Subject: Triplex plunger pump for our washers

We build pressure washers and small car-wash units and want our own triplex plunger pump for them, about 8,000 a year. It is a middle-priced product: it has to last in daily use, but buyers compare prices.

It should deliver at least 9 L/min of water at 150 bar, with short peaks above that when the gun shuts. The motor is 4 kW at 1,725 rpm and drives through a belt or coupling bored 20 mm for a 6 mm key (DIN 6885). Some machines have the motor on the left, others on the right. One stock item must serve both, with no turning shaft left bare. Water comes from the mains at up to 4 bar, or from an open tank level with the pump, at up to 60 °C. Hoses arrive from either side: 1/2 NPT feed, 3/8 NPT delivery (ASME B1.20.1).

Newer frames need the shaft centre 107 mm above their floor. They have two rows of M8 bolts at right angles to the shaft, 135 mm apart, with 80 to 180 mm between the bolts of a row. Older frames take four M8 screws from below, 80 mm apart along the shaft and 125 mm across it, with the shaft 70 mm above that face.

The space is 330 mm long, 290 mm wide along the shaft and 210 mm high, in a damp cabinet. One person fits the pump, so keep it under 11 kg dry.

Our mechanics change valves and water seals on site with hand tools, without draining the oil. The oil level must be readable at a glance. A leaking water seal must show outside and not spoil the oil.

We machine and assemble ourselves, and buy from the usual foundries, forges, moulders, press shops, welders, platers, heat treaters and parts catalogues.

## Design

**Load, bore and stroke**

1. *Load case.* The gun works at 150 bar. I add about 15 % for the peaks and design for 172 bar, or 17.2 MPa.

2. *Plungers of 20 mm with a 7.2 mm stroke.* Three sweep 3 × 314 mm² × 7.2 mm = 6.79 cm³ a turn, or 11.7 L/min at 1,725 rpm. The 9 L/min asked for needs 77 % of that. Each plunger pushes 314 × 17.2 = 5.4 kN. Torque is 17.2 × 6,786 / 2π = 18.6 N m, about 20 with friction, so the motor gives 3.6 kW. A 16 mm plunger would need 11.25 mm of stroke. It cuts the force to 3.5 kN, but its seals rub 56 % further each turn, and seals are what the mechanic replaces. I accept the higher bearing load.

**A drive that works from either side**

3. *A crankshaft across the plungers.* A swashplate pump is compact, but its plungers occupy one end of the shaft, so one item can't serve left and right motors. Its thrust bearing would also carry two plungers at once, 10.8 kN. A crankshaft has two equal keyed ends, and a drawn steel cone covers the idle one.

4. *One-piece crankshaft, split rods.* Undivided rods would have to slide over one journal and on to the next. That needs necks as long as a rod is wide, 22 mm where 8 mm will do. The pump would grow by 28 mm to 288 mm of the 290 allowed, and the brass manifold with it. With split rods the plungers stand 34 mm apart, which leaves 0.5 mm between the 33.5 mm collars of the seal cases.

5. *Crosshead pins behind their guides.* A pin inside the 20 mm guide bore could be about 18 mm long. Beside a 9 mm tongue, its eyes would bear 5,400 / (12 × 9) = 50 MPa. Behind the guide it can be 28 mm long, and the fork bears 5,400 / (12 × 18.7) = 24 MPa. The price is overhang. The rod's side load is 5,400 × 3.6 / 45 = 432 N, 15 mm behind the guide's mouth at mid stroke. With 36 mm of the plunger rod engaged, the mouth carries 432 × 51 / 36 = 612 N.

6. *Aluminium crankcase.* Its shell and bearing bosses hold roughly 0.35 L of metal. Iron would add about 1.6 kg and take the pump over 11 kg. The casting is one undivided piece. The crankshaft swings 22.6 mm from its axis, so it passes through a 62 mm bearing bore.

7. *Roller bearings.* At 150 bar a plunger pushes with 4.7 kN, and the mean load on a bearing is about 0.9 of that, or 4.2 kN. A 6305 ball bearing, rated at 22.5 kN, would last only some 1,500 hours. The NJ 305 E cylindrical roller bearing, also 25 × 62 × 17 mm, costs more but is rated at about 40 kN. It lasts (40 / 4.2)^(10/3) = 1,830 million turns, or some 17,700 hours. A belt on a 100 mm pulley, the smallest I allow, pulls with about 2 × 20 / 0.05 = 800 N. That adds 800 × 169.5 / 119 = 1,140 N to the nearer bearing and leaves (40 / 5.3)^(10/3) = 840 million turns, or some 8,100 hours. Each bearing holds the shaft one way, by a flange on its inner ring. The covers leave about 0.2 mm of end play, and the aluminium case adds 0.1 mm when it is 60 °C warmer. The rods don't follow it, as their forks place them.

**Keeping water and oil apart**

8. *Two water seals, a drain and an oil seal.* The high-pressure seal leans on a brass seal case. What passes it returns to the inlet through the case and a 4 mm drilling. A low-pressure seal holds that water in. Any further drip meets a 24 mm slinger, then leaves through a windowed retainer and a slot under the crankcase's nose. The oil seal runs behind all this on the plunger rod, which is nickel-plated brass. The plungers are alumina sleeves.

**A head that straight drills can reach**

9. *Forged brass manifold.* Round the 28 mm seal bores the wall is about 4.6 mm, and plain hoop stress is 62 MPa. Forging gives dense metal; a die casting may have pores that leak at 172 bar. One 11 mm drilling from the top joins the outlet valve, chamber and inlet valve. The galleries run right through, so every port exists on both sides. Each chamber under pressure pushes with 616 mm² × 17.2 = 10.6 kN. Eight M8 screws hold the manifold, and those between two loaded chambers carry about 5.3 kN each.

10. *Six equal valves under screwed plugs.* A 14 mm disc lifts 2 mm off an 11 mm seat. That opens 69 mm², and water passes at about 3 m/s at peak flow. The spring is compressed 2.3 mm at 0.46 N/mm, so the valve opens at 0.11 bar. The disc is 2.6 mm thick and sees about 95 MPa in bending.

**Two frames, one pump**

11. *Feet and rails.* Four M8 threads in the feet suit the older frames. Two bent steel rails raise the shaft to 107 mm. Their floor slots take bolts 69 to 203 mm apart.

**Making**

- Crankcase, covers, rods and caps: die cast A380, then machined. This volume pays for dies. They ask for draft, even walls and cored bosses.
- Crankshaft: forged 42CrMo4, turned, induction hardened and ground.
- Crosshead pins: 42CrMo4 bar, hardened and ground.
- Manifold and plugs: forged CW617N, machined, chrome plated. The manifold's ports are taper tapped.
- Plunger rods, seal cases and valve seats: turned from bar.
- Discs, slingers and keyhole washers: stamped stainless strip.
- Plunger retaining bolts: cold headed stainless.
- Valve springs: coiled with five active coils.
- Valve cages and seal retainers: moulded acetal. Filler cap: glass-filled nylon.
- Shaft protector: deep drawn. Rails: pierced and bent.

**Bought**

Ceramic sleeves, NJ 305 E bearings, seals, O-rings, backup rings, key, screws, sight glass and plugs.

**Assembly**

1. Press the rod oil seals into the crankcase.
2. Pin the plunger rods to the connecting rods and slide them in from the rear.
3. Push them forward, pass the crankshaft in from the side and press on the bearings, with the inner rings' flanges toward the crank.
4. Screw each cap to the rod it was bored with.
5. Fit the bearing covers, shaft protector and rear cover.
6. Add slingers, washers, plungers and retaining bolts, then the seal retainers.
7. Load valves, seals and seal cases into the manifold, slide it over the plungers and tighten it crosswise.
8. Add rails, key, oil and filler cap.

**Check against the brief**

- 9 L/min at 150 bar: to be tested. 11.7 L/min is swept, and I expect about 10.6.
- 4 kW motor: met by calculation, 3.6 kW at 172 bar.
- Pressure: to be tested. Cross drillings raise the manifold's 62 MPa, so it needs a proof test at 258 bar. Fatigue at these crossings, which every turn loads afresh, has still to be worked out. The pump has no unloader or relief valve of its own; the machine must have both.
- Shaft, key, either side, idle end covered: met, with 20 mm ends and a 6 mm key. The installer moves the cone and the key to suit, and the machine guards the driven end.
- Ports on both sides: met, 1/2 NPT feed and 3/8 NPT delivery at each end. The taper threads' sealing is to be tested.
- Mains feed at 4 bar and 60 °C: to be tested, mainly the acetal parts in hot detergent.
- Open tank: to be tested, with little to spare. The two valves need a compression of 1.11 / 0.89 = 1.25, and I estimate 1.30 on a dry stroke if the air keeps its heat. Cooled fully by the walls it gives only 1.2, so the valves need softer springs before release.
- Both frames: met. The feet's threads are 80 × 125 mm apart, 70 mm below the shaft, and the rails' slots 135 mm apart. The rails come off for the older ones.
- Space: met, 290 × 260 × 184 mm with rails and protector.
- Damp cabinet: to be tested. Paint, chrome and zinc cover most outer metal, but the driven shaft end is bare steel and needs a rust protection.
- Mass: met, 9.8 kg dry.
- Service: met. Valves come out under 24 mm hexagons, and the water seals after eight screws. The oil stays in.
- Oil level: met, by a sight glass at crank height.
- Leaks visible and kept from the oil: to be tested.
- Lasting in daily use: to be tested. With a belt the bearings last some 8,100 hours by calculation, or four years at 2,000 hours a year; the seals and valves have still to show their life.
- Price: not costed. That takes quotes for 8,000 a year.

**Weak spots, all open**

- Near the end of its stroke a plunger covers most of the drilling into its chamber. I must work out the suction loss with 60 °C tank water; if it would boil, the drilling moves toward the chamber's end.
- The valve seats have no preload; line pressure and O-ring friction hold them down. A spring ring between plug and cage must do it, and isn't in the model yet.
- The filler cap's vent opens upward, so the cabinet must keep direct spray off it. You have yet to confirm that it can; otherwise the cap needs a hood.

design.py (build123d, millimetres) builds the pieces and their assembly, and ends with product, the parts list, where each made piece names the folder of its shop programs. Its other words: bodies: what moves as one, the first standing still; joins: how the copies of a body hold; joints: a tree, each at 0 in the pose drawn; holds_by: the pair that keeps a setting, or hand, or load; stops: copies that meet at the end of a range; loops: pins that close a linkage; springs: their two ends; order: each copy with the way it comes from, and how far; show: about six seconds of the product at work; yearly: how many are made in a year; spec: the ratings, loads, sizes and flows of such a product; aside: pushed off its place meanwhile; tolerances: datums, sizes and fits that matter, by piece. Part 1 of 2:

FILE: design.py
"""Triplex plunger pump: 20 x 7.2 mm, 10.6 L/min at 1725 rpm, 172 bar.

The pump's own frame has its origin on the crankshaft's axis, x toward the manifold and y along the crankshaft.
Round pieces are drawn about their own z; their profiles are (radius, z) or (radius, z, corner radius).
"""
from functools import cache
from math import asin, atan2, cos, degrees, radians, sin, sqrt, tan

from build123d import *


# Drive
AXIS_HEIGHT = 107
SPACING = 34
LINES = (-SPACING, 0, SPACING)
THROW, PHASES = 3.6, (180, 60, -60)
ROD_LENGTH, ROD_W, ROD_RING, ROD_EYE = 45, 22, 24, 10
BIG_END, JOURNAL_D, JOURNAL_W = 38, 37.93, 30
NECK_D, NECK_W, NECK_R, NECKS = 30, 8, 3, (-SPACING / 2, SPACING / 2)
CHEEK, CHEEK_END, CRANK_STOCK = 11.6, 15, 1.2  # from a journal's middle
ROD_BOLT, LUG_W, LUG_H, LUG_END = 25, 12, 14, 33
REGISTER, REGISTER_PLAY, LIP, REBATE = (-29.5, 30.5), 0.02, 1.5, 1.7  # off centre, so that a cap fits one way round only
REGISTER_HOLDS = 0.015  # plus or minus, on each flank
FORK_W, FORK_GAP, FORK_ROOT, FORK_FLOOR = 28, 9.3, 25, 32  # cored to its root, milled to its floor
OIL_HOLE, OIL_GROOVE, EYE_OIL_Y = 3, 0.8, (FORK_W + FORK_GAP) / 4
NICKEL = 0.02  # on the plunger rod, whose diameters leave room for it; pin hole and thread are plugged in the bath
PIN_D, PIN_RUNS, PIN_PRESSED = 12, 12.03, 11.97
SHAFT_D, SHAFT_END, SHAFT_STEP, LAND_D = 20, 127, 91, 24.95
SEAT_D, COLLAR_D, COLLAR_Y = 25.01, 31.5, 46  # k5 seat and abutment of an NJ 305 E
KEY_W, KEY_L, KEYWAY_W, KEYWAY_DEPTH, KEY_Y = 6, 25, 5.97, 3.5, 110  # DIN 6885, keyway P9
BEARING_BORE, BEARING_D, BEARING_W, BEARING_Y = 25, 62, 17, 51  # NJ 305 E
INNER_RACE, INNER_LIP, OUTER_RACE, OUTER_LIP, ROLLERS = 34, 38.1, 54, 50.7, (3.5, 13.5)  # the rollers' ends, from the face toward the crank

# Crankcase
STOCK, DRAFT, TAPER = 0.5, 1.5, 1.3
REAR, SHOULDER, FRONT = -45, 111, 132
CASE_W, CASE_H, CROWN, CASE_R = 56, 53.5, 2.6, 8
BEVEL, BEVEL_START = ((55.8, 29), (40.5, 53)), -29
SLOPE = ((64, 51.2), (SHOULDER, 31))
ROOM, ROOM_R, ROOM_END, ROOM_TAPER, WALL = ((51, 28), (37.5, 47.7)), 6, 106.5, 0.8, 4.5
NOSE_X, NOSE_W, NOSE_H, NOSE_R = 109, 59, 26, 7.5
RIB_Y, RIB_T = 56, 3
BOSS_BLEND = [(0, 37, 54.1, 6), (29, 36.2, 53.4, 6), (35.5, 30.5, 49, 1)]  # height, corner, radius
BOSS, BOSS_CORNER, BOSS_Y, COVER_BOLT = 37, 7, 74.5, 27.5
SAVER_D, SAVER_DEPTH, SAVER_R = 5.5, 20, 36.5
GUIDE_D, GUIDE_X, GUIDE_OUT, OIL_SLOT, OIL_SLOT_END = 20, 60, 28, 5.5, 100.5
OIL_SEAL_D, OIL_SEAL_W, WELL_D, WELL_X, DRAIN_W = 28, 7, 30, 110, 10
WELL_EDGE, OIL_SEAL_LEAD, NOSE_POCKET, NOSE_WALL, NOSE_CORE_Z = 0.2, 0.5, 5.3, 2.3, 9.7
FILLER, FILLER_D, FILLER_TOP = (75, -17), 31, 58
SIDE_PLUG, SIDE_SPOT = (87, -52, -14), 12.7
FOOT_Z, FOOT_Y, FOOT_X, FOOT_D, SKIRT_Y, SKIRT_Z = -70, 40, (-18, 107), 16, 48.5, -49
FEET = [(x, side * FOOT_Y, FOOT_Z) for x in FOOT_X for side in (-1, 1)]
MOUNT_X, MOUNT_Z, MOUNT_D = (-31, 94), -62, 9
WEB_GAP, WEB_Z = 9.8, -68
TAG, TAG_X, TAG_SEAT = (13, 39), -28.5, 52.4
BADGE, BADGE_X, BADGE_SEAT, LABEL_T = (31, 45), 7.5, 51.5, 0.25
BOLT_Z = 18.5
HEAD_BOLTS = [(y * SPACING, z) for y in (-1.5, -0.5, 0.5, 1.5) for z in (BOLT_Z, -BOLT_Z)]
COVER_BOLTS = [(x * COVER_BOLT, z * COVER_BOLT) for x, z in ((-1, 1), (1, 1), (1, -1), (-1, -1))]
REAR_BOLTS = [(y * 49.3, z * 44.2) for y, z in ((-1, 1), (1, 1), (1, -1), (-1, -1))]

# Holes: steps of (diameter, depth), then the tapped thread (diameter, pitch, depth)
NPT_TAPER = 1 / 16
HEAD_HOLE = [(6.8, 21)], (8, 1.25, 18)
COVER_HOLE = FOOT_HOLE = [(6.8, 21)], (8, 1.25, 15)
REAR_HOLE = [(5, 12.5)], (6, 1, 11)
SIDE_HOLE = [(7, 11.5)], (8, 1, 9.5)
FILLER_HOLE = [(28.2, 1.15), (22.5, 24)], (24, 1.5, 21)
VALVE_HOLE = [(23, 11), (22, 30.5), (18, 38)], (24, 1, 9.5)
INLET_HOLE = [(18.5, 19.5)], (21.22, 1.814, 16.5)  # 1/2-14 NPT to ASME B1.20.1, gauge plane at the face
OUTLET_HOLE = [(14.8, 16.5)], (17.05, 1.411, 14)  # 3/8-18 NPT likewise, bored to its minor diameter there
STUD_HOLE = [(5, 17)], (6, 1, 15)
LEAD_IN = 0.7  # chamfer where a seal enters its bore

# Covers, protector and filler cap
COVER_T, COVER_HUB, COVER_H, SHAFT_SEAL_D, SHAFT_SEAL_Z = 4, 41, 7.5, 35, 5
SPIGOT_D, SPIGOT_L, SPIGOT_BORE, SPIGOT_GROOVE = 61.95, BOSS_Y - BEARING_Y - BEARING_W - 0.1, 54, (58.9, -4.6, -1.9)
LID_T, LID_H, LID_WALL, LID_BOSS, LID_GROOVE, GROOVE_DRAFT = 4, 9.5, 3, 10, (0.6, 2.7, 1.5), 3
GAUGE, DRAIN = (0, 26.44, 1.814, 36), (-34, 13.16, 1.337, 22)  # G3/4 and G1/4: height, thread, pitch, boss
CONE_T, CONE_H, CONE_ROOT, CONE_TIP, EAR, EAR_W, FLANGE_W, EAR_SLOT = 0.91, 54, 21.5, 12.5, 46, 7.5, 30.5, 8.6
CAP_AF, CAP_HEX, CAP_DOME, CAP_H, CAP_NECK, CAP_BORE, VENT_D = 30, 8.5, 25, 19, 14, 19, 2
CAP_RELIEF = (21.9, -3.6, -1.1)

# Plungers and seals, from the crosshead pin
TONGUE_W, TONGUE, ROD_D, ROD_STEP, STEM_D, ROD_SHOULDER, NIB_D, NIB_END = 9, (-10, 12), 19.96 - 2 * NICKEL, 52, 18, 72, 10 - 2 * NICKEL, 77
SLINGER_D, SLINGER_T, KEYHOLE_T, KEYHOLE_SLOT, WASHER_BORE = 24, 0.76, 1.9, 4, 10.2
PLUNGER_D, PLUNGER_L, STUD_L, STUD_THREAD = 20, 50, 60, 16
STUD_FLANGE, STUD_AF, STUD_HEAD = (12.5, 1.4), 9, 5
PLUNGER_X = ROD_SHOULDER + SLINGER_T + KEYHOLE_T
GLAND_D, GLAND_L, HP_W, LP_D, LP_W, GLAND_COLLAR, GLAND_SPIGOT, THROAT_D = 28, 13, 6, 26, 5, 33.5, 3, 20.4
GLAND_RING, GLAND_RETURN, RETURN_D, RETURN_L, RETURN_TILT = (25, 1.3, 4), (25, 5.5, 8.5), 4, 20, 20
SEAL_ROOM, GLAND_PLAY, RETAINER_PLAY = 0.5, 0.1, 0.2  # endwise, so that the manifold bears on its bosses
GLAND_DEPTH, RETAINER_L = GLAND_L + HP_W + SEAL_ROOM, FRONT - GLAND_SPIGOT - WELL_X - RETAINER_PLAY
RETAINER_D, RETAINER_DRAFT, GATE_FLAT = WELL_D - 0.2, 0.6, 0.5

# Manifold
FORGE_STOCK, RIM_R, TOWER_CHAMFER, CHEEK_DRAFT = 1, 3, 1.2, 2.5
HEAD_BACK, HEAD_SEAT, DOME_X, BARREL_D, CHEEK_Y = 138, 186, 191, 38, 56.5
OUTLET, OUTLET_D, INLET, INLET_D, PORT_Y, PORT_CHAMFER = (170, 35), 28, (145, -37), 30, 66, 0.6
TOWER_D, TOWER_TOP, LOW_Z, LOW_FACE, BOLT_BOSS, BOLT_HOLE, SPOT_D = 36, 56, -35, 192, 14, 8.6, 14.3
CHAMBER_D, CHAMBER_END, PASSAGE_D, INLET_GALLERY, OUTLET_GALLERY = 21.5, 180, 11, 12, 9
COLLAR_SEAT = 37.5  # wider than the barrel's end, so that facing leaves no rim
TOP_PASSAGE, LOW_PASSAGE = TOWER_TOP - LOW_Z - 5, LOW_FACE - INLET[0]

# Valves, from the floor of their bore
VALVE_DEPTH = VALVE_HOLE[0][-1][1]
SEAT_TAIL, SEAT_RIM, SEAT_FACE, DISC_D, DISC_T, LIFT = 4, 8.5, 11, 14, 2.6, 2
SEAT_BEAD, SEAT_GROOVE, CAGE_BORE, BARB, BARB_W, BARB_TOP = 15.8, (14.8, SEAT_RIM, 9.8), 16.4, 0.35, 4, 9.6
CAGE_TOP, CAGE_ROOF, SPRING_D, SPRING_WIRE, SPRING_FREE = 26, 24.2, 8.5, 0.6, 12.9
PLUG_AF, PLUG_D, PLUG_FLANGE, PLUG_H, DISH_D, DISH_DEPTH = 24, 30, 3, 9, 15, 6.5
PLUG_THREAD, PLUG_L, PLUG_GROOVE, PLUG_RELIEF = 8, 17, (18.9, -15.9, -13.2), (22.4, -1.5, 0)
PLUG_RECESS = (15, CAGE_TOP - VALVE_DEPTH)
BOSS_D, BOSS_H = 5, 1  # the disc's spring seat
SPRING_FITTED = CAGE_ROOF - SEAT_FACE - DISC_T

# Rails
RAIL_L, RAIL_H, RAIL_W, RAIL_T, RAIL_BEND, RAIL_R = 240, 54, 31.5, 3.04, 3, 16
RAIL_X, MOUNT_PITCH = sum(MOUNT_X) / 2, MOUNT_X[1] - MOUNT_X[0]
RAIL_HOLES, RAIL_SLOTS = (-100, -MOUNT_PITCH / 2, 0, MOUNT_PITCH / 2, 100), (MOUNT_PITCH / 4, 22)
FLOOR_SLOTS = (68, 76, 19)  # from the middle, length, from the pump's side
TIE_D, TIE_PITCH, TIE_L, TIE_AF, TIE_HEAD, NUT_H = 7.94, 1.411, 114.3, 12.7, 5.2, 6.75  # 5/16-18 UNC x 4 1/2

SUB, UP = Mode.SUBTRACT, (Align.CENTER, Align.CENTER, Align.MIN)


def slope(angle):
    return tan(radians(angle))


def facing(origin, z, x=None):
    return Location(Plane(origin, x_dir=x or ((0, 1, 0) if z[0] else (1, 0, 0)), z_dir=z))


def ahead(x, y=0, z=0):
    return facing((x, y, z), (1, 0, 0))


def behind(x, y=0, z=0):
    return facing((x, y, z), (-1, 0, 0))


def aside(x, y, z):
    return facing((x, y, z), (0, y, 0))


def turned(profile):
    with BuildPart() as p:
        with BuildSketch(Plane.XZ) as s:
            Polygon(*[point[:2] for point in profile], align=None)
            for r, z, *corner in profile:
                if corner:
                    fillet(s.vertices().sort_by_distance((r, z, 0))[0], corner[0])
        revolve()
    return p.part


def ring(bore, outside, z0, z1):
    return turned([(bore / 2, z0), (outside / 2, z0), (outside / 2, z1), (bore / 2, z1)])


def hole(steps, thread=None, flat=(), chamfered=()):
    """A stepped hole down from z = 0. Each step ends in a 140 degree drill point, unless its diameter is in flat or chamfered."""
    steps = sorted(steps + ([(thread[0], thread[2])] if thread else []), reverse=True)
    profile = [(0, 1), (steps[0][0] / 2, 1)]
    for (d, depth), (under, _) in zip(steps, steps[1:] + [(0, 0)]):
        square = d in flat or thread and d == thread[0]
        profile += [(d / 2, -depth), (under / 2, -depth - (0 if square else (d - under) / 2 * slope(45 if d in chamfered else 20)))]
    return turned(profile)


def mouth(d, size, angle=45):
    run = 1 / slope(angle)
    return turned([(0, -(size + 1) * run), (d / 2 - 1, -(size + 1) * run), (d / 2 + size, 0), (d / 2 + size, 1), (0, 1)])


def pipe_thread(d, _, depth):
    """An NPT thread down from z = 0, plain at its major diameter."""
    return turned([(0, 0), (d / 2, 0), ((d - depth * NPT_TAPER) / 2, -depth), (0, -depth)])


def blended(body, others, radius):
    whole = body + others
    return whole.fillet(radius, new_edges(body, *others, combined=whole))


def case_outline():
    """The crankcase seen from behind: crowned above and below, with drafted sides."""
    edge = (CASE_W - (CASE_H - CROWN) * slope(DRAFT), CASE_H - CROWN)
    with BuildSketch() as s:
        with BuildLine():
            Polyline((edge[0], -edge[1]), (CASE_W, 0), edge)
            ThreePointArc(edge, (0, CASE_H), (-edge[0], edge[1]))
            Polyline((-edge[0], edge[1]), (-CASE_W, 0), (-edge[0], -edge[1]))
            ThreePointArc((-edge[0], -edge[1]), (0, -CASE_H), (edge[0], -edge[1]))
        make_face()
        fillet([v for v in s.vertices() if abs(v.Y) > 1], CASE_R)
    return s.sketch


def opening(grow=0):
    """The crankcase's open back, or an outline that runs parallel to it."""
    quarter = [*ROOM, *[(-y, z) for y, z in ROOM[::-1]]]
    with BuildSketch() as s:
        Polygon(*quarter, *[(-y, -z) for y, z in quarter], align=None)
        fillet(s.vertices(), ROOM_R)
        if grow:
            offset(amount=grow)
    return s.sketch


def square_flange(draft=0):
    half = BOSS - BOSS_CORNER
    side = [(BOSS - half * slope(draft), -half), *[(BOSS, 0)] * bool(draft), (BOSS - half * slope(draft), half), (half, BOSS), (-half, BOSS)]
    with BuildSketch() as s:
        Polygon(*side, *[(-x, -z) for x, z in side], align=None)
        fillet([v for v in s.vertices() if abs(v.Y) > 1], 2)
    return s.sketch


def under_slope(inset, end):
    """What lies between the sloping front faces and behind end."""
    (x0, z0), (x1, z1) = SLOPE
    fall = (z0 - z1) / (x1 - x0)
    high = lambda x: z1 + (x1 - x) * fall - inset * sqrt(1 + fall ** 2)
    half = [(REAR - 9, high(REAR - 9)), (end, high(end))]
    with BuildPart() as p:
        with BuildSketch(Plane.XZ):
            Polygon(*half, *[(end + z1 * slope(DRAFT), 0)] * (not inset), *[(x, -z) for x, z in half[::-1]], align=None)
        extrude(amount=CASE_W + 5, both=True)
    return p.part


@cache
def case_outside():
    """The crankcase as its two die halves form it, with stock on the faces that are machined."""
    (y0, z0), (y1, z1) = BEVEL
    across = Vector(0, z1 - z0, y0 - y1).normalized()
    with BuildPart() as bevel:
        Box(400, 200, 200)
        split(bisect_by=Plane((REAR, y0, z0), z_dir=across + Vector(slope(TAPER), 0, 0)))
        split(bisect_by=Plane((BEVEL_START, 0, BOSS + 4), z_dir=(1, 0, 0.3)))
    with BuildPart() as body:
        extrude(Plane.YZ.offset(REAR - STOCK) * case_outline(), amount=FRONT - REAR, dir=(1, 0, 0), taper=TAPER)
        for corner in (bevel.part, bevel.part.mirror(Plane.XZ)):
            add([corner, corner.mirror(Plane.XY)], mode=SUB)
        add(under_slope(0, SHOULDER), mode=Mode.INTERSECT)
        fillet([e for e in body.edges() if e.center().X > 0 and abs(e.center().Z) > 30 and e.length > 20], 3)
    with BuildPart() as boss:
        extrude(Plane.XZ * square_flange(DRAFT), amount=BOSS_Y + STOCK, both=True)
    with BuildPart() as blend:  # from the bearing boss into the side, running out above and below
        for z, x, y, r in [(-z, *rest) for z, *rest in BOSS_BLEND[:0:-1]] + BOSS_BLEND:
            with BuildSketch(Plane.XY.offset(z)):
                with BuildLine():
                    Polyline((x + r, y - 0.4), (x - 3, y - 3), (x - 0.2, y + r))
                    RadiusArc((x - 0.2, y + r), (x + r, y - 0.4), -1.3 * r)
                make_face()
        loft(ruled=True)
    with BuildPart() as nose:
        with BuildSketch():
            with Locations((NOSE_X, 0)):
                Rectangle(FRONT - NOSE_X + 3, 2 * NOSE_W, align=(Align.MIN, Align.CENTER))
        extrude(amount=NOSE_H, both=True, taper=DRAFT)
        fillet([e for e in nose.edges().filter_by(Axis.X) if abs(e.center().Z) > 1], NOSE_R)
        split(bisect_by=Plane.YZ.offset(FRONT + STOCK), keep=Keep.BOTTOM)
    with BuildPart() as skirt:
        rear, front = MOUNT_X
        with BuildSketch(Plane.XZ.offset(-FOOT_Y)):
            Polygon((rear - 10.5, -30), (rear - 9, FOOT_Z - STOCK), (FOOT_X[0], FOOT_Z - STOCK), (3, SKIRT_Z), (68, SKIRT_Z),
                    (front - 8.5, FOOT_Z - STOCK), (front + 9, FOOT_Z - STOCK), (front + 10, -24), align=None)
        extrude(amount=15, both=True)
        with BuildSketch(Plane.YZ):
            Polygon((SKIRT_Y - 4, FOOT_Z - 1), (SKIRT_Y + STOCK, FOOT_Z - 1), (SKIRT_Y + STOCK + 0.8, -24), (SKIRT_Y - 4.8, -24), align=None)
        extrude(amount=FRONT, both=True, mode=Mode.INTERSECT)
        with Locations(*[(x, FOOT_Y, FOOT_Z - STOCK) for x in FOOT_X]):
            Cone(FOOT_D / 2, FOOT_D / 2 + 1, 47, align=UP)
        with BuildSketch(Plane.XZ):  # a web on each side of each rail bolt takes its pull
            with Locations(*[(x + side * (WEB_GAP + RIB_T) / 2, WEB_Z) for x in MOUNT_X for side in (-1, 1)]):
                Trapezoid(RIB_T, 40, 90 + DRAFT, align=(Align.CENTER, Align.MIN))
        extrude(amount=2 - SKIRT_Y)
    with BuildPart() as p:
        add(blended(body.part, [Pos(*FILLER, 30) * Rot(0, 0, 180) * Cone(FILLER_D / 2 + 0.7, FILLER_D / 2, FILLER_TOP + STOCK - 30, align=UP, mode=Mode.PRIVATE)], 2))
        add([boss.part, nose.part, skirt.part, skirt.part.mirror(Plane.XZ), blend.part, blend.part.mirror(Plane.XZ)])
        with BuildSketch():
            with Locations((BOSS - 3, 0)):
                Rectangle(NOSE_X - BOSS + 6, 2 * RIB_Y, align=(Align.MIN, Align.CENTER))
        extrude(amount=RIB_T / 2, both=True, taper=3)
        with BuildSketch(Plane.XY.offset(TAG_SEAT)):
            with Locations((TAG_X, 0)):
                RectangleRounded(TAG[0] + 2, TAG[1] + 2, 2)
        with BuildSketch(Plane.XY.offset(BADGE_SEAT)):
            with Locations((BADGE_X, 0)):
                Ellipse(BADGE[0] / 2 + 1, BADGE[1] / 2 + 1)
        extrude(amount=3, mode=SUB)
    return p.part


@cache
def case_room():
    """The oil room, as the rear slide forms it round the three crosshead guides."""
    with BuildPart() as guides:
        with Locations(*[ahead(0, y) for y in LINES]):
            r, seal = GUIDE_OUT / 2, WELL_X - OIL_SEAL_W
            add(turned([(0, GUIDE_X), (r, GUIDE_X), (r + 1, seal - 7), (r + 4.5, seal - 3), (r + 4.8, ROOM_END + 1), (0, ROOM_END + 1)]))
        with BuildSketch(Plane.XZ):
            Polygon((GUIDE_X + 4, -2), (ROOM_END + 1, -3), (ROOM_END + 1, 3), (GUIDE_X + 4, 2), align=None)
        extrude(amount=CASE_W, both=True)
        with BuildSketch(Plane.YZ.offset(GUIDE_X)):  # ties the outer guides to the walls
            with Locations((-CASE_W + 5, 0), (CASE_W - 5, 0)):
                Rectangle(24, 21)
        extrude(amount=ROOM_END + 1 - GUIDE_X, taper=-DRAFT)
        with BuildSketch(Plane.YZ.offset(SIDE_PLUG[0] - 8)):  # backs the side plug's thread
            with Locations(SIDE_PLUG[1:]):
                Rectangle(13, 12)
        extrude(amount=ROOM_END + 9 - SIDE_PLUG[0], taper=-DRAFT)
        with BuildSketch(Plane.YZ.offset(GUIDE_X - 1)):  # oil slots
            with Locations(*[(y, GUIDE_OUT / 2) for y in LINES]):
                Rectangle(OIL_SLOT, GUIDE_OUT / 2)
            with Locations(*[(side * (SPACING + GUIDE_D / 2), 0) for side in (-1, 1)]):
                Rectangle(9, 11)
        extrude(amount=OIL_SLOT_END - GUIDE_X + 1, taper=DRAFT, mode=SUB)
    with BuildPart() as p:
        extrude(Plane.YZ.offset(REAR - STOCK) * opening(), amount=FRONT - REAR, dir=(1, 0, 0), taper=ROOM_TAPER)
        add(under_slope(WALL, ROOM_END), mode=Mode.INTERSECT)
        add(guides.part, mode=SUB)
    return p.part


def case_pockets():
    """What the front slide cores out: drain slots under the seal wells, pockets above, beside and between them, and the front feet."""
    out = WELL_D / 2 + NOSE_WALL + NOSE_POCKET / 2  # clear of the rims that the seal cases bear on
    with BuildPart() as p:
        with BuildSketch(Plane.YZ.offset(FRONT + STOCK)):
            with Locations(*[(y, -NOSE_H + 6) for y in LINES]):
                RectangleRounded(DRAIN_W + 4, 19, 2)
            with Locations(*[(y, out) for y in LINES]):
                RectangleRounded(DRAIN_W + 6, NOSE_POCKET, 2)
            with Locations((-SPACING - out, 0), (SPACING + out, 0)):
                RectangleRounded(NOSE_POCKET, DRAIN_W + 6, 2)
            with GridLocations(SPACING, 2 * NOSE_CORE_Z, 2, 2):
                Circle(NOSE_POCKET / 2)
        extrude(amount=WELL_X - FRONT + 1, taper=2.2)
        with BuildSketch(Plane.YZ.offset(FRONT + STOCK)):
            with Locations((-FOOT_Y, -38), (FOOT_Y, -38)):
                RectangleRounded(10, 14, 3)
        extrude(amount=FOOT_X[1] - FRONT - 3, taper=2)
    return p.part


def boss_pockets(side):
    """Cored holes that lighten the corners of a bearing boss, under its cover."""
    with BuildPart() as p:
        with Locations(*[aside(0, side * BOSS_Y, 0) * Rot(0, 0, a) * Pos(SAVER_R, 0, -SAVER_DEPTH) for a in range(0, 360, 30) if a % 90]):
            Cone(SAVER_D / 2 - 0.8, SAVER_D / 2, SAVER_DEPTH + 1, align=UP)
    return p.part

def make_crankcase():
    with BuildPart() as p:
        add(case_outside())
        add([case_room(), case_pockets(), boss_pockets(-1), boss_pockets(1)], mode=SUB)
        with Locations((REAR, 0, FOOT_Z)):
            Box(FRONT - REAR, 2 * BOSS_Y, FILLER_TOP - FOOT_Z, align=(Align.MIN, Align.CENTER, Align.MIN), mode=Mode.INTERSECT)
        with Locations(*[(RAIL_X, side * (SKIRT_Y + 5), FOOT_Z) for side in (-1, 1)]):  # pads for the rails
            Box(RAIL_L, 10, RAIL_H - AXIS_HEIGHT - FOOT_Z + 0.5, align=UP, mode=SUB)
        with Locations(aside(0, 1, 0) * Pos(0, 0, -1)):
            Cylinder(BEARING_D / 2, 4 * BOSS_Y, mode=SUB)
        with Locations(aside(0, -BOSS_Y, 0), aside(0, BOSS_Y, 0)):
            add(mouth(BEARING_D, LEAD_IN), mode=SUB)
        with Locations(*[facing((x, 0, MOUNT_Z), (0, 1, 0)) for x in MOUNT_X]):
            Cylinder(MOUNT_D / 2, 2 * BOSS_Y, mode=SUB)
        with Locations(*[ahead(FRONT, y) for y in LINES]):
            well = FRONT - WELL_X
            add(hole([(WELL_D, well), (OIL_SEAL_D, well + OIL_SEAL_W), (GUIDE_D, FRONT - GUIDE_X + 1)], flat=(WELL_D, OIL_SEAL_D, GUIDE_D)), mode=SUB)
            add([mouth(WELL_D, WELL_EDGE), Pos(0, 0, -well) * mouth(OIL_SEAL_D, OIL_SEAL_LEAD, 30)], mode=SUB)
        for places, sizes in (([ahead(FRONT, y, z) for y, z in HEAD_BOLTS], HEAD_HOLE),
                              ([behind(REAR, y, z) for y, z in REAR_BOLTS], REAR_HOLE),
                              ([aside(x, side * BOSS_Y, z) for x, z in COVER_BOLTS for side in (-1, 1)], COVER_HOLE),
                              ([facing(foot, (0, 0, -1)) for foot in FEET], FOOT_HOLE)):
            with Locations(*places):
                add(hole(*sizes), mode=SUB)
        with Locations((*FILLER, FILLER_TOP)):
            add(hole(*FILLER_HOLE, flat=(FILLER_HOLE[0][0][0],)), mode=SUB)
        with Locations(aside(*SIDE_PLUG)):
            add(hole(*SIDE_HOLE), mode=SUB)
            Cylinder(SIDE_SPOT / 2, 3, align=UP, mode=SUB)
    return p.part


DIE_STEP = Plane(((INLET[0] + OUTLET[0]) / 2, 0, 0), z_dir=(-slope(5), 0, 1))  # where the parting passes from the inlet's axis to the outlet's


@cache
def manifold_forging():
    """Three valve towers, plunger barrels and inlet barrels, tied by two port tubes, a web and eight bolt bosses."""
    part, stock, end = OUTLET[0], FORGE_STOCK, PORT_Y + FORGE_STOCK
    widest = lambda z: part if z > 0 else INLET[0]
    trio = lambda shape, places, radius: blended(places[1] * shape, [places[0] * shape, places[2] * shape], radius)
    tube = lambda x, z, d: facing((x, 0, z), (0, 1, 0), (0, 0, -1)) * turned([(0, -end - 1), (d / 2, -end, RIM_R), (d / 2, end, RIM_R), (0, end + 1)])
    r, top = TOWER_D / 2, TOWER_TOP + 2 * stock
    towers = trio(turned([(0, 13), (r, 13, 8), (r, top), (0, top)]), [Pos(part, y) * Rot(0, 0, 180) for y in LINES], 3)
    towers = towers.chamfer(TOWER_CHAMFER + 2 * stock, None, towers.edges().group_by(Axis.Z)[-1])
    towers = blended(towers, [tube(*OUTLET, OUTLET_D)], 2.5)
    r, back = BARREL_D / 2, HEAD_BACK - stock
    barrel = turned([(0, back), (r - 0.9, back), (r, part), (r - 0.5, DOME_X, 15), (0, DOME_X)])
    barrels = trio(barrel, [ahead(0, y) * Rot(0, 0, 90) for y in LINES], 3)
    barrel = turned([(0, HEAD_BACK + 0.5), (r - 3, HEAD_BACK + 0.5, 3), (r - 0.4, INLET[0], 3), (r - 1.7, LOW_FACE + stock, RIM_R), (0, LOW_FACE + stock)])
    inlets = trio(barrel, [ahead(0, y, LOW_Z) * Rot(0, 0, 90) for y in LINES], 2.5)
    inlets = blended(inlets, [tube(*INLET, INLET_D)], 2.5)
    r = BOLT_BOSS / 2
    bosses = {(y, z): ahead(0, y, z) * Rot(0, 0, -90 if z > 0 else 90) * turned([(0, FRONT - stock), (r, FRONT - stock), (r + 2, widest(z)), (r + 0.1, HEAD_SEAT + stock), (0, HEAD_SEAT + stock)])
              for y, z in HEAD_BOLTS}
    flare = lambda x: turned([(0, back + 0.3), (r + 2, back + 0.3), (r + 3.2, x), (r + 2.3, HEAD_SEAT - 4.5, 3), (r - 3.8, HEAD_SEAT - 0.5), (0, HEAD_SEAT - 0.5)])
    flares = [ahead(0, y if abs(y) < SPACING else y * 0.93, z) * flare(widest(z)) for y, z in HEAD_BOLTS]
    flares += [ahead(part, y, (LOW_Z - BOLT_Z) / 2) * Cone(5, 4, HEAD_SEAT + 0.6 - part, align=UP) for y in (-SPACING / 2, SPACING / 2)]
    webs = []  # their sides show the step in the parting
    for side in (-1, 1):
        z, x = side * BOLT_Z, widest(side)
        half = [*[(at, CHEEK_Y - abs(at - x) * slope(CHEEK_DRAFT)) for at in (back + 0.5, x, part + 3)], (part + 11, CHEEK_Y - 9)]
        with BuildPart() as web:
            with BuildSketch() as s:
                Polygon(*half, *[(x, -y) for x, y in half[::-1]], align=None)
                fillet([v for v in s.vertices() if round(v.X, 1) in (back + 0.5, part + 3)], RIM_R)
            extrude(amount=BOLT_Z - 3, both=True)
            split(bisect_by=DIE_STEP, keep=Keep.TOP if side > 0 else Keep.BOTTOM)
        webs.append(blended(web.part, [bosses.pop((y * 1.5 * SPACING, z)) for y in (-1, 1)], RIM_R))
    with BuildPart() as p:
        add(blended(blended(towers, [barrels], 2), [inlets], 2))
        add([*webs, *bosses.values(), *flares])
        for way in (-1, 1):  # draft on the faces that are milled off
            split(bisect_by=Plane((part, 0, TOWER_TOP + 1.8), z_dir=(way * slope(3), 0, 1)), keep=Keep.BOTTOM)
    return p.part


def make_manifold():
    with BuildPart() as p:
        add(manifold_forging())
        with Locations((LOW_FACE, 0, TOWER_TOP)):
            Box(100, 2 * PORT_Y, 150, align=(Align.MAX, Align.CENTER, Align.MAX), mode=Mode.INTERSECT)
        with Locations(*[ahead(HEAD_SEAT, y, z) for y, z in HEAD_BOLTS]):
            Cylinder(SPOT_D / 2, 10, align=UP, mode=SUB)
            Cylinder(BOLT_HOLE / 2, 140, mode=SUB)
        with Locations(*[behind(FRONT, y, z) for y, z in HEAD_BOLTS]):
            Cylinder(BOLT_BOSS / 2 + 0.9, 3, align=UP, mode=SUB)
        with Locations(*[behind(HEAD_BACK, y) for y in LINES]):
            Cylinder(COLLAR_SEAT / 2, HEAD_BACK - FRONT + FORGE_STOCK, align=UP, mode=SUB)
            add(hole([(GLAND_D, GLAND_DEPTH), (CHAMBER_D, CHAMBER_END - HEAD_BACK)], flat=(GLAND_D,)), mode=SUB)
            add(mouth(GLAND_D, LEAD_IN), mode=SUB)
        steps, thread = VALVE_HOLE
        for places, depth in ((TOP_VALVES, TOP_PASSAGE), (LOW_VALVES, LOW_PASSAGE)):
            with Locations(*[place * Pos(0, 0, VALVE_DEPTH) for place in places]):
                add(hole(steps + [(PASSAGE_D, depth)], thread, flat=steps[2][:1], chamfered=(steps[0][0], steps[1][0])), mode=SUB)
        for (x, z), (steps, thread), gallery in ((INLET, INLET_HOLE, INLET_GALLERY), (OUTLET, OUTLET_HOLE, OUTLET_GALLERY)):
            with Locations(aside(x, -PORT_Y, z), aside(x, PORT_Y, z)):
                add(hole(steps + [(gallery, PORT_Y + 1)]), mode=SUB)
                add([pipe_thread(*thread), mouth(thread[0], PORT_CHAMFER)], mode=SUB)
        with Locations(*RETURNS):  # from between the seals back to the inlet
            add(hole([(RETURN_D, RETURN_L)]), mode=SUB)
    return p.part


TOP_VALVES = [Pos(OUTLET[0], y, TOWER_TOP - VALVE_DEPTH) for y in LINES]
LOW_VALVES = [ahead(LOW_FACE - VALVE_DEPTH, y, LOW_Z) for y in LINES]
RETURNS = [Pos(HEAD_BACK + sum(GLAND_RETURN[1:]) / 2, y, -GLAND_D / 2) * Rot(0, -RETURN_TILT, 0) * Pos(0, 0, 0.5) for y in LINES]
THROWS = [(THROW * cos(radians(a)), y, THROW * sin(radians(a))) for y, a in zip(LINES, PHASES)]
PIN_X = [x + sqrt(ROD_LENGTH ** 2 - z ** 2) for x, _, z in THROWS]
ALONG_SHAFT = Rot(-90, 0, 0)


CRANK_SECTIONS = [section for x, y, z in THROWS for section in (
    ((0, y - CHEEK_END, 0), NECK_D), ((x, y - CHEEK, z), JOURNAL_D), ((x, y + CHEEK, z), JOURNAL_D), ((0, y + CHEEK_END, 0), NECK_D))]


def forged_throws():
    """The three throws as forged, with cheeks that slope down to the necks between them."""
    with BuildPart() as p:
        for centre, d in CRANK_SECTIONS:
            with BuildSketch(Plane(centre, x_dir=(1, 0, 0), z_dir=(0, 1, 0))):
                Circle(d / 2 + CRANK_STOCK)
        loft(ruled=True)
    return p.part


SHAFT_PROFILE = [(COLLAR_D / 2, COLLAR_Y), (COLLAR_D / 2, BEARING_Y), (12.2, BEARING_Y), (12.2, BEARING_Y + 2), (SEAT_D / 2, BEARING_Y + 2),
                 (SEAT_D / 2, BEARING_Y + BEARING_W), (LAND_D / 2, BEARING_Y + BEARING_W), (LAND_D / 2, SHAFT_STEP - 2), (11.6, SHAFT_STEP),
                 (SHAFT_D / 2, SHAFT_STEP), (SHAFT_D / 2, SHAFT_END - 1), (SHAFT_D / 2 - 1, SHAFT_END)]


def make_crankshaft():
    with BuildPart() as p:
        add(forged_throws())
        Box(100, 2 * COLLAR_Y, 100, mode=Mode.INTERSECT)
        with Locations(ALONG_SHAFT, Rot(90, 0, 0)):
            add(turned([(0, COLLAR_Y), *SHAFT_PROFILE, (0, SHAFT_END)]))
        with Locations(*THROWS):
            add(ALONG_SHAFT * ring(JOURNAL_D, 2 * JOURNAL_D, -JOURNAL_W / 2, JOURNAL_W / 2), mode=SUB)
        with Locations(*[Pos(0, y) * ALONG_SHAFT for y in NECKS]):
            add(turned([(NECK_D / 2, -NECK_W / 2, NECK_R), (NECK_D, -NECK_W / 2), (NECK_D, NECK_W / 2), (NECK_D / 2, NECK_W / 2, NECK_R)]), mode=SUB)
        with BuildSketch(Plane.YZ.offset(SHAFT_D / 2 - KEYWAY_DEPTH)):
            with Locations((-KEY_Y, 0), (KEY_Y, 0)):
                SlotOverall(KEY_L, KEYWAY_W)
        extrude(amount=KEY_W, mode=SUB)
    return p.part


def big_end():
    """Half of the big end with its two bolt lugs, as cast, from the split toward +x."""
    with BuildPart() as p:
        add(ALONG_SHAFT * turned([(0, -ROD_W / 2), (ROD_RING - 0.3, -ROD_W / 2), (ROD_RING, 0), (ROD_RING - 0.3, ROD_W / 2), (0, ROD_W / 2)]))
        with BuildSketch(Plane.XZ):
            RectangleRounded(2 * (LUG_H + STOCK), 2 * LUG_END, 1)
        extrude(amount=LUG_W / 2, both=True, taper=DRAFT)
        split(bisect_by=Plane.YZ.offset(-LIP - 2 * STOCK))
    return p.part


def rod_blank():
    with BuildPart() as p:
        with BuildSketch(Plane.XZ):
            Polygon((LUG_H + 2, -16), (ROD_LENGTH, 0.5 - ROD_EYE), (ROD_LENGTH, ROD_EYE - 0.5), (LUG_H + 2, 16), align=None)
        extrude(amount=ROD_W / 2, both=True, taper=DRAFT)
        with BuildSketch(Plane.XZ):
            with Locations((ROD_LENGTH, 0)):
                Circle(ROD_EYE)
        extrude(amount=FORK_W / 2, both=True, taper=DRAFT)
        add(big_end())
    return p.part


def fork_gap():
    """The gap between the fork's cheeks as a slide draws it, with stock for milling."""
    root, end = FORK_GAP / 2 - 1.2, FORK_GAP / 2
    with BuildPart() as p:
        with BuildSketch():
            Polygon((LUG_H + 2, -root), (ROD_LENGTH + 25, -end), (ROD_LENGTH + 25, end), (LUG_H + 2, root), align=None)
        extrude(amount=ROD_RING - 6, both=True)
        Cylinder(FORK_ROOT, ROD_W, rotation=(90, 0, 0), mode=SUB)
        fillet(p.edges().filter_by(lambda e: e.geom_type != GeomType.LINE), 1.5)
    return p.part


def big_end_bore():
    """The bore, with a groove on each side of the split that lets oil in across its width."""
    tip = BIG_END / 2 + OIL_GROOVE
    with BuildPart() as p:
        with BuildSketch(Plane.XZ):
            Circle(BIG_END / 2)
            with Locations((0, -tip + 3), (0, tip - 3)):
                RegularPolygon(3, 4)
        extrude(amount=ROD_W, both=True)
    return p.part


def make_connecting_rod():
    with BuildPart() as p:
        add(rod_blank())
        split(bisect_by=Plane.YZ)
        add([fork_gap(), big_end_bore()], mode=SUB)
        with Locations((FORK_FLOOR, 0, 0)):
            Box(ROD_LENGTH, FORK_GAP, 2 * ROD_RING, align=(Align.MIN, Align.CENTER, Align.CENTER), mode=SUB)
        with Locations(*[facing((0, 0, z), (0, 0, z)) for z in REGISTER]):  # for the cap's lips
            Box(2 * REBATE, ROD_W, LUG_W, align=UP, mode=SUB)
        with Locations((ROD_LENGTH, 0, 0)):
            Cylinder(PIN_RUNS / 2, 2 * ROD_W, rotation=(90, 0, 0), mode=SUB)
        with Locations(ahead(ROD_LENGTH, -EYE_OIL_Y), ahead(ROD_LENGTH, EYE_OIL_Y)):  # oil enters the eyes on their unloaded side
            Cylinder(OIL_HOLE / 2, 2 * ROD_EYE, align=UP, mode=SUB)
        with Locations(ahead(0, 0, -ROD_BOLT), ahead(0, 0, ROD_BOLT)):
            Cylinder(6 / 2, LUG_H + 1, align=UP, mode=SUB)
    return p.part


def make_rod_cap():
    """Two lips register it on its rod; the two are bored screwed together and stay a pair."""
    with BuildPart() as p:
        add(big_end())
        split(bisect_by=Plane.YZ.offset(-LIP))
        with Locations((-LIP, 0, sum(REGISTER) / 2)):
            Box(2 * LIP, 2 * ROD_W, REGISTER[1] - REGISTER[0] + 2 * REGISTER_PLAY, mode=SUB)
        add(big_end_bore(), mode=SUB)
        with Locations(ahead(0)):
            Cylinder(OIL_HOLE / 2, 2 * ROD_RING, align=UP, mode=SUB)
        with Locations(ahead(LUG_H, 0, -ROD_BOLT), ahead(LUG_H, 0, ROD_BOLT)):
            Cylinder(6.6 / 2, 2 * LUG_H, mode=SUB)
            Cylinder(11.113 / 2, 5, align=UP, mode=SUB)
    return p.part


PIN_PROFILE = [(0, -FORK_W / 2), (PIN_D / 2 - 0.25, -FORK_W / 2), (PIN_D / 2, 0.5 - FORK_W / 2), (PIN_D / 2, FORK_W / 2 - 0.5), (PIN_D / 2 - 0.25, FORK_W / 2), (0, FORK_W / 2)]
STEM_PROFILE = [(0, TONGUE[0]), (ROD_D / 2 - 1, TONGUE[0]), (ROD_D / 2, TONGUE[0] + 1), (ROD_D / 2, ROD_STEP - 1), (STEM_D / 2, ROD_STEP), (STEM_D / 2, ROD_SHOULDER - 2),
                (STEM_D / 2 - 0.8, ROD_SHOULDER), (NIB_D / 2, ROD_SHOULDER), (NIB_D / 2, NIB_END - 0.5), (NIB_D / 2 - 0.5, NIB_END), (0, NIB_END)]


def make_crosshead_pin():
    return turned(PIN_PROFILE)


def make_plunger_rod():
    with BuildPart() as p:
        add(turned(STEM_PROFILE))
        with Locations(*[(side * (TONGUE_W + ROD_D) / 2, 0, TONGUE[0]) for side in (-1, 1)]):
            Box(ROD_D, ROD_D, TONGUE[1] - TONGUE[0], align=UP, mode=SUB)
        Cylinder(PIN_PRESSED / 2, ROD_D, rotation=(0, 90, 0), mode=SUB)
        with Locations((0, 0, NIB_END)):
            add(hole(*STUD_HOLE), mode=SUB)
    return p.part


def make_slinger():
    return ring(WASHER_BORE, SLINGER_D, 0, SLINGER_T)


def make_keyhole_washer():
    with BuildPart() as p:
        add(ring(WASHER_BORE, STEM_D, 0, KEYHOLE_T))
        with Locations((0, STEM_D / 2, 0)):
            Box(KEYHOLE_SLOT, STEM_D, STEM_D, mode=SUB)
    return p.part


def make_plunger_retainer():
    with BuildPart() as p:
        add(turned([(0, -STUD_L), (2.3, -STUD_L), (3, 0.7 - STUD_L), (3, 0, 0.3), (STUD_FLANGE[0] / 2, 0, 0.3), (STUD_FLANGE[0] / 2, STUD_FLANGE[1], 0.3), (0, STUD_FLANGE[1])]))
        with BuildSketch():
            RegularPolygon(STUD_AF / 2, 6, major_radius=False)
        extrude(amount=STUD_HEAD)
    return p.part


RETAINER_BORE = [(13.2, 0), (13, RETAINER_L - 2, 0.8), (10.5, RETAINER_L - 2), (10.5, RETAINER_L)]
GATE_FACE = Plane((0, RETAINER_D / 2 - GATE_FLAT, 0), z_dir=(0, 1, slope(RETAINER_DRAFT)))  # a flat that keeps the gate's stub off the well's wall


def make_seal_retainer():
    with BuildPart() as p:
        add(turned([*RETAINER_BORE, (RETAINER_D / 2 - RETAINER_L * slope(RETAINER_DRAFT), RETAINER_L), (RETAINER_D / 2, 0)]))
        split(bisect_by=GATE_FACE, keep=Keep.BOTTOM)
        for angle in (45, 135):  # four windows, so that it drains however it turns
            with BuildSketch(Plane.XZ.rotated((0, 0, angle))):
                Trapezoid(DRAIN_W, RETAINER_L - 3, 88, align=(Align.CENTER, Align.MIN))
        extrude(amount=WELL_D, both=True, mode=SUB)
    return p.part


def groove(d, z0, z1, outside):
    return [(outside / 2, z0), (d / 2, z0), (d / 2, z1), (outside / 2, z1)]


GLAND_BACK = FRONT - HEAD_BACK - GLAND_SPIGOT
GLAND_BORE = [(THROAT_D / 2, GLAND_L), (THROAT_D / 2, GLAND_L - 3), (10.75, GLAND_L - 3.55), (10.75, GLAND_BACK + LP_W + SEAL_ROOM), (LP_D / 2, GLAND_BACK + LP_W + SEAL_ROOM),
              (LP_D / 2, GLAND_BACK + 0.8), (LP_D / 2 + 0.4, GLAND_BACK)]
GLAND_OUTSIDE = [(WELL_D / 2 - 0.6, GLAND_BACK), (WELL_D / 2 - 0.03, GLAND_BACK + 1), (WELL_D / 2 - 0.03, FRONT - HEAD_BACK), (GLAND_COLLAR / 2, FRONT - HEAD_BACK), (GLAND_COLLAR / 2, -GLAND_PLAY), (GLAND_D / 2 - 0.03, -GLAND_PLAY),
                 *groove(*GLAND_RING, GLAND_D - 0.06), *groove(*GLAND_RETURN, GLAND_D - 0.06), (GLAND_D / 2 - 0.03, GLAND_L - 0.3), (GLAND_D / 2 - 0.33, GLAND_L)]


def make_seal_case():
    with BuildPart() as p:
        add(turned(GLAND_BORE + GLAND_OUTSIDE))
        with Locations((0, 0, sum(GLAND_RETURN[1:]) / 2)):
            Cylinder(1, GLAND_COLLAR, rotation=(90, 0, 0), mode=SUB)
    return p.part


SEAT_PROFILE = [(PASSAGE_D / 2, 0), (7.2, 0), (7.5, 0.3), (7.5, SEAT_TAIL), (8.97, SEAT_TAIL), (8.97, SEAT_RIM - 1.3), (10, SEAT_RIM - 1.3), (10, SEAT_RIM),
                *groove(*SEAT_GROOVE, SEAT_BEAD)[1:], (SEAT_BEAD / 2, SEAT_FACE - 0.4), (SEAT_BEAD / 2 - 0.4, SEAT_FACE), (PASSAGE_D / 2, SEAT_FACE)]

CAGE_INSIDE = [(0, SEAT_RIM), (CAGE_BORE / 2, SEAT_RIM), (CAGE_BORE / 2, SEAT_FACE + 0.2), (DISC_D / 2 + 0.25, SEAT_FACE + 0.2), (DISC_D / 2 + 0.15, SEAT_FACE + DISC_T + LIFT),
               (4.9, SEAT_FACE + DISC_T + LIFT), (SPRING_D / 2 + 0.2, CAGE_ROOF), (0, CAGE_ROOF)]


def make_valve_seat():
    return turned(SEAT_PROFILE)


def make_valve_disc():
    r = BOSS_D / 2
    under = [(0, BOSS_H), (r, BOSS_H), (r + BOSS_H, 0), (DISC_D / 2, 0)]
    return turned(under + [(x, z + DISC_T) for x, z in under[::-1]])


def make_valve_spring():
    return ring(SPRING_D - 2 * SPRING_WIRE, SPRING_D, 0, SPRING_FITTED)


def make_valve_cage():
    with BuildPart() as barbs:  # two, which snap under the seat's bead
        r = SEAT_BEAD / 2
        add(turned([(9, SEAT_RIM), (r, SEAT_RIM), (r - BARB, SEAT_RIM + 0.6), (r - BARB, BARB_TOP), (9, BARB_TOP)]))
        Box(24, BARB_W, 24, mode=Mode.INTERSECT)
    with BuildPart() as p:
        for angle in (45, 135):  # four legs
            with BuildSketch(Plane.XY.offset(SEAT_RIM)):
                Rectangle(24, 3.2, rotation=angle)
        extrude(amount=CAGE_TOP - SEAT_RIM, taper=1)
        add([ring(0, 22, SEAT_RIM, SEAT_FACE), turned([(0, CAGE_ROOF), CAGE_INSIDE[-2], (CAGE_INSIDE[-2][0] - 0.1, CAGE_TOP), (0, CAGE_TOP)])])
        add(turned([(0, SEAT_RIM), (10, SEAT_RIM), (9.9, SEAT_FACE), (9.2, 15.5), (7, 20), (6.6, CAGE_TOP), (0, CAGE_TOP)]), mode=Mode.INTERSECT)
        add(turned(CAGE_INSIDE), mode=SUB)
        add(barbs.part)
    return p.part


PLUG_PROFILE = [(PLUG_RECESS[0] / 2, -PLUG_L), (10.6, -PLUG_L), (10.97, 0.6 - PLUG_L), *groove(*PLUG_GROOVE, 21.94), (10.97, -0.3 - PLUG_THREAD), (12, 0.7 - PLUG_THREAD),
                *groove(*PLUG_RELIEF, 24)[:3], (PLUG_D / 2 - 0.3, 0), (PLUG_D / 2, 0.3), (PLUG_D / 2, PLUG_FLANGE)]


def hexagon(af, z0, z1, draft=0):
    """A hexagon with its upper corners chamfered at 30 degrees."""
    with BuildPart() as p:
        with BuildSketch(Plane.XY.offset(z0)):
            RegularPolygon(af / 2, 6, major_radius=False)
        extrude(amount=z1 - z0, taper=draft)
        add(turned([(0, z0), (0.6 * af, z0), (0.6 * af, z1 - 0.13 * af * slope(30)), (0.47 * af, z1), (0, z1)]), mode=Mode.INTERSECT)
    return p.part


def plug_head():
    r = DISH_D / 2
    return hexagon(PLUG_AF + 0.1, PLUG_FLANGE, PLUG_H, 2) - turned([(0, PLUG_H + 1), (r + 0.1, PLUG_H + 1), (r - 0.7, PLUG_H - DISH_DEPTH + 1, 4.5), (0, PLUG_H - DISH_DEPTH + 1)])


def make_valve_plug():
    with BuildPart() as p:
        add(turned([(0, PLUG_RECESS[1]), (PLUG_RECESS[0] / 2, PLUG_RECESS[1]), *PLUG_PROFILE, (0, PLUG_FLANGE)]))
        add(plug_head())
    return p.part


def cover_blank():
    """The bearing cover as cast: plate, hub and spigot, with stock on the inner side."""
    hub, spigot = COVER_HUB / 2, SPIGOT_D / 2 + STOCK
    with BuildPart() as p:
        extrude(Plane.XY.offset(-STOCK) * square_flange(), amount=COVER_T + STOCK, taper=2)
        add(turned([(0, COVER_H), (hub - 0.2, COVER_H, 1), (hub, COVER_T - 1), (spigot + 0.2, -STOCK), (spigot, -SPIGOT_L - STOCK), (SPIGOT_BORE / 2 + 0.3, -SPIGOT_L - STOCK),
                    (SPIGOT_BORE / 2 - 0.1, -STOCK, 1), (hub + 0.2, -STOCK, 1), (hub, -2 - STOCK), (0, -2 - STOCK)]))
        with Locations(*COVER_BOLTS):
            add(turned([(0, -1), (4.25, -1), (4.7, COVER_T + 1), (0, COVER_T + 1)]), mode=SUB)
    return p.part


COVER_BORE = [(SHAFT_SEAL_D / 2 + 0.4, -2), (SHAFT_SEAL_D / 2, -1.2), (SHAFT_SEAL_D / 2, SHAFT_SEAL_Z), (13.5, SHAFT_SEAL_Z), (13.5, COVER_H + 1)]
COVER_SPIGOT = [(SPIGOT_D / 2 - 0.5, -SPIGOT_L), (SPIGOT_D / 2, 0.5 - SPIGOT_L), *groove(*SPIGOT_GROOVE, SPIGOT_D), (SPIGOT_D / 2, 0), (2 * BOSS, 0)]


def make_bearing_cover():
    with BuildPart() as p:
        add(cover_blank())
        add(turned([(0, -10), (2 * BOSS, -10), *COVER_SPIGOT[::-1], (25, -SPIGOT_L), (25, -2), *COVER_BORE, (0, COVER_H + 1)]), mode=SUB)
    return p.part


def lid_blank():
    """The rear cover as cast: a dished plate with an O-ring groove and bosses for gauge and drain."""
    start, width, depth = LID_GROOVE
    with BuildPart() as channel:  # widens from its floor to the joint face
        extrude(Plane.XY.offset(depth) * opening(start + width), amount=-depth - STOCK, taper=-GROOVE_DRAFT)
        extrude(Plane.XY.offset(depth) * opening(start), amount=-depth - STOCK, taper=GROOVE_DRAFT, mode=SUB)
    with BuildPart() as p:
        extrude(Plane.XY.offset(-STOCK) * case_outline(), amount=LID_T + STOCK, taper=2)
        extrude(Plane.XY.offset(LID_T) * opening(-0.5), amount=LID_H - LID_T, taper=5)
        extrude(Plane.XY.offset(-STOCK) * opening(-0.5 - LID_WALL), amount=LID_H - LID_WALL + STOCK, taper=5, mode=SUB)
        fillet(p.edges(Select.LAST).group_by(Axis.Z)[-1], 1.5)
        add(channel.part, mode=SUB)
        for y, _, _, d in (GAUGE, DRAIN):
            with Locations((0, y)):
                add(turned([(0, 0.5), (d / 2 - 0.4, 0.5), (d / 2, LID_H - 1), (d / 2 - 0.1, LID_BOSS + STOCK), (0, LID_BOSS + STOCK)]))
        with Locations(*REAR_BOLTS):
            add(turned([(0, -1), (3.25, -1), (3.5, LID_T + 1), (0, LID_T + 1)]), mode=SUB)
    return p.part


def make_rear_cover():
    with BuildPart() as p:
        add(lid_blank())
        Box(150, 150, LID_BOSS, align=UP, mode=Mode.INTERSECT)
        for y, d, _, _ in (GAUGE, DRAIN):
            with Locations((0, y)):
                Cylinder(d / 2, 3 * LID_H, mode=SUB)
    return p.part


def cone(skin):
    """The protector's inside, or the face that lies skin outside it, filled down to below the flange."""
    shift = skin * tan(atan2(CONE_H - CONE_T, CONE_ROOT - CONE_TIP) / 2)
    top = CONE_H - CONE_T + skin
    return turned([(0, -5), (EAR + 20, -5), (EAR + 20, skin), (CONE_ROOT + shift, skin, 4.5 - skin), (CONE_TIP + shift, top, 3.5 + skin), (0, top)])


def make_shaft_protector():
    with BuildPart() as p:
        with BuildSketch() as s:
            with BuildLine():
                for side in (-1, 1):
                    ThreePointArc((-EAR, side * EAR_W), (0, side * FLANGE_W), (EAR, side * EAR_W))
                    Line((side * EAR, -EAR_W), (side * EAR, EAR_W))
            make_face()
            with Locations((-EAR, 0), (EAR, 0)):
                SlotCenterToCenter(2 * (EAR - COVER_BOLT * sqrt(2)), EAR_SLOT, mode=SUB)
        extrude(amount=CONE_H)
        add(cone(CONE_T), mode=Mode.INTERSECT)
        add(cone(0), mode=SUB)
    return p.part


CAP_INSIDE = [(0, -CAP_NECK), (CAP_BORE / 2, -CAP_NECK), (CAP_BORE / 2 - 0.3, CAP_H - 3, 6), (VENT_D / 2 + 0.05, CAP_H - 3), (VENT_D / 2, CAP_H), (0, CAP_H)]


def cap_core():
    """The cap's hollow, and six pockets under the hexagon's corners."""
    with BuildPart() as p:
        add(turned(CAP_INSIDE))
        with PolarLocations(CAP_AF / 2, 6):
            Cone(1, 0.9, CAP_HEX - 2.5, align=UP)
    return p.part


def cap_blank():
    with BuildPart() as p:
        add(hexagon(CAP_AF, 0, CAP_HEX, 1))
        add(turned([(0, -CAP_NECK), (11, -CAP_NECK), (12.15, 1.15 - CAP_NECK), (12.3, 0), (CAP_DOME / 2, 0), (CAP_DOME / 2 - 0.3, CAP_H, 8.5), (0, CAP_H)]))
        add(cap_core(), mode=SUB)
    return p.part


def make_filler_cap():  # its M24 x 1.5 thread is cut after moulding
    with BuildPart() as p:
        add(cap_blank())
        add([ring(24, 26, -CAP_NECK, 0), ring(CAP_RELIEF[0], 26, *CAP_RELIEF[1:])], mode=SUB)
    return p.part


def make_rail():
    with BuildPart() as p:
        with BuildSketch(Plane.YZ) as s:
            Polygon((0, 0), (RAIL_W, 0), (RAIL_W, RAIL_T), (RAIL_T, RAIL_T), (RAIL_T, RAIL_H), (0, RAIL_H), align=None)
            fillet(s.vertices().sort_by_distance((RAIL_T, RAIL_T, 0))[0], RAIL_BEND)
            fillet(s.vertices().sort_by_distance((0, 0, 0))[0], RAIL_BEND + RAIL_T)
        extrude(amount=RAIL_L / 2, both=True)
        fillet(p.edges().filter_by(Axis.Y).group_by(Axis.Z)[-1] + p.edges().filter_by(Axis.Z).group_by(Axis.Y)[-1], RAIL_R)
        with BuildSketch(Plane.XZ):
            with Locations(*[(x, AXIS_HEIGHT + MOUNT_Z) for x in RAIL_HOLES]):
                Circle(MOUNT_D / 2)
            with Locations(*[(side * RAIL_SLOTS[0], AXIS_HEIGHT + MOUNT_Z) for side in (-1, 1)]):
                SlotOverall(RAIL_SLOTS[1], MOUNT_D)
        with BuildSketch():
            with Locations(*[(side * FLOOR_SLOTS[0], FLOOR_SLOTS[2]) for side in (-1, 1)]):
                SlotOverall(FLOOR_SLOTS[1], MOUNT_D)
        extrude(amount=RAIL_T, both=True, mode=SUB)
    return p.part


def make_model_label():
    with BuildPart() as p:
        with BuildSketch():
            RectangleRounded(*TAG, 1)
        extrude(amount=LABEL_T)
    return p.part


def make_oval_label():
    with BuildPart() as p:
        with BuildSketch():
            Ellipse(BADGE[0] / 2, BADGE[1] / 2)
        extrude(amount=LABEL_T)
    return p.part


# Bought parts

def o_ring(bore, cord):
    return Torus((bore + cord) / 2, cord / 2)


def make_lid_ring():
    """An O-ring laid in the rear cover's groove."""
    path = opening(LID_GROOVE[0] + LID_GROOVE[1] / 2).wire()
    with BuildPart() as p:
        with BuildSketch(Plane(path @ 0, z_dir=path % 0)):
            Circle(1)
        sweep(path=path)
    return p.part


def lip_seal(shaft, outside, width, tight=0.12):
    """Open toward +z, with its lip drawn into the shaft and its rim into the bore."""
    r, big = shaft / 2, outside / 2
    return turned([(r + 0.3, 0), (big, 0), (big + tight, width - 1), (big + tight, width), (big - 1, width), (big - 1.1, width / 2), (r + 1.2, width / 2), (r + 0.9, width - 0.3), (r - 0.35, width - 0.6), (r - 0.35, width - 1.4)])
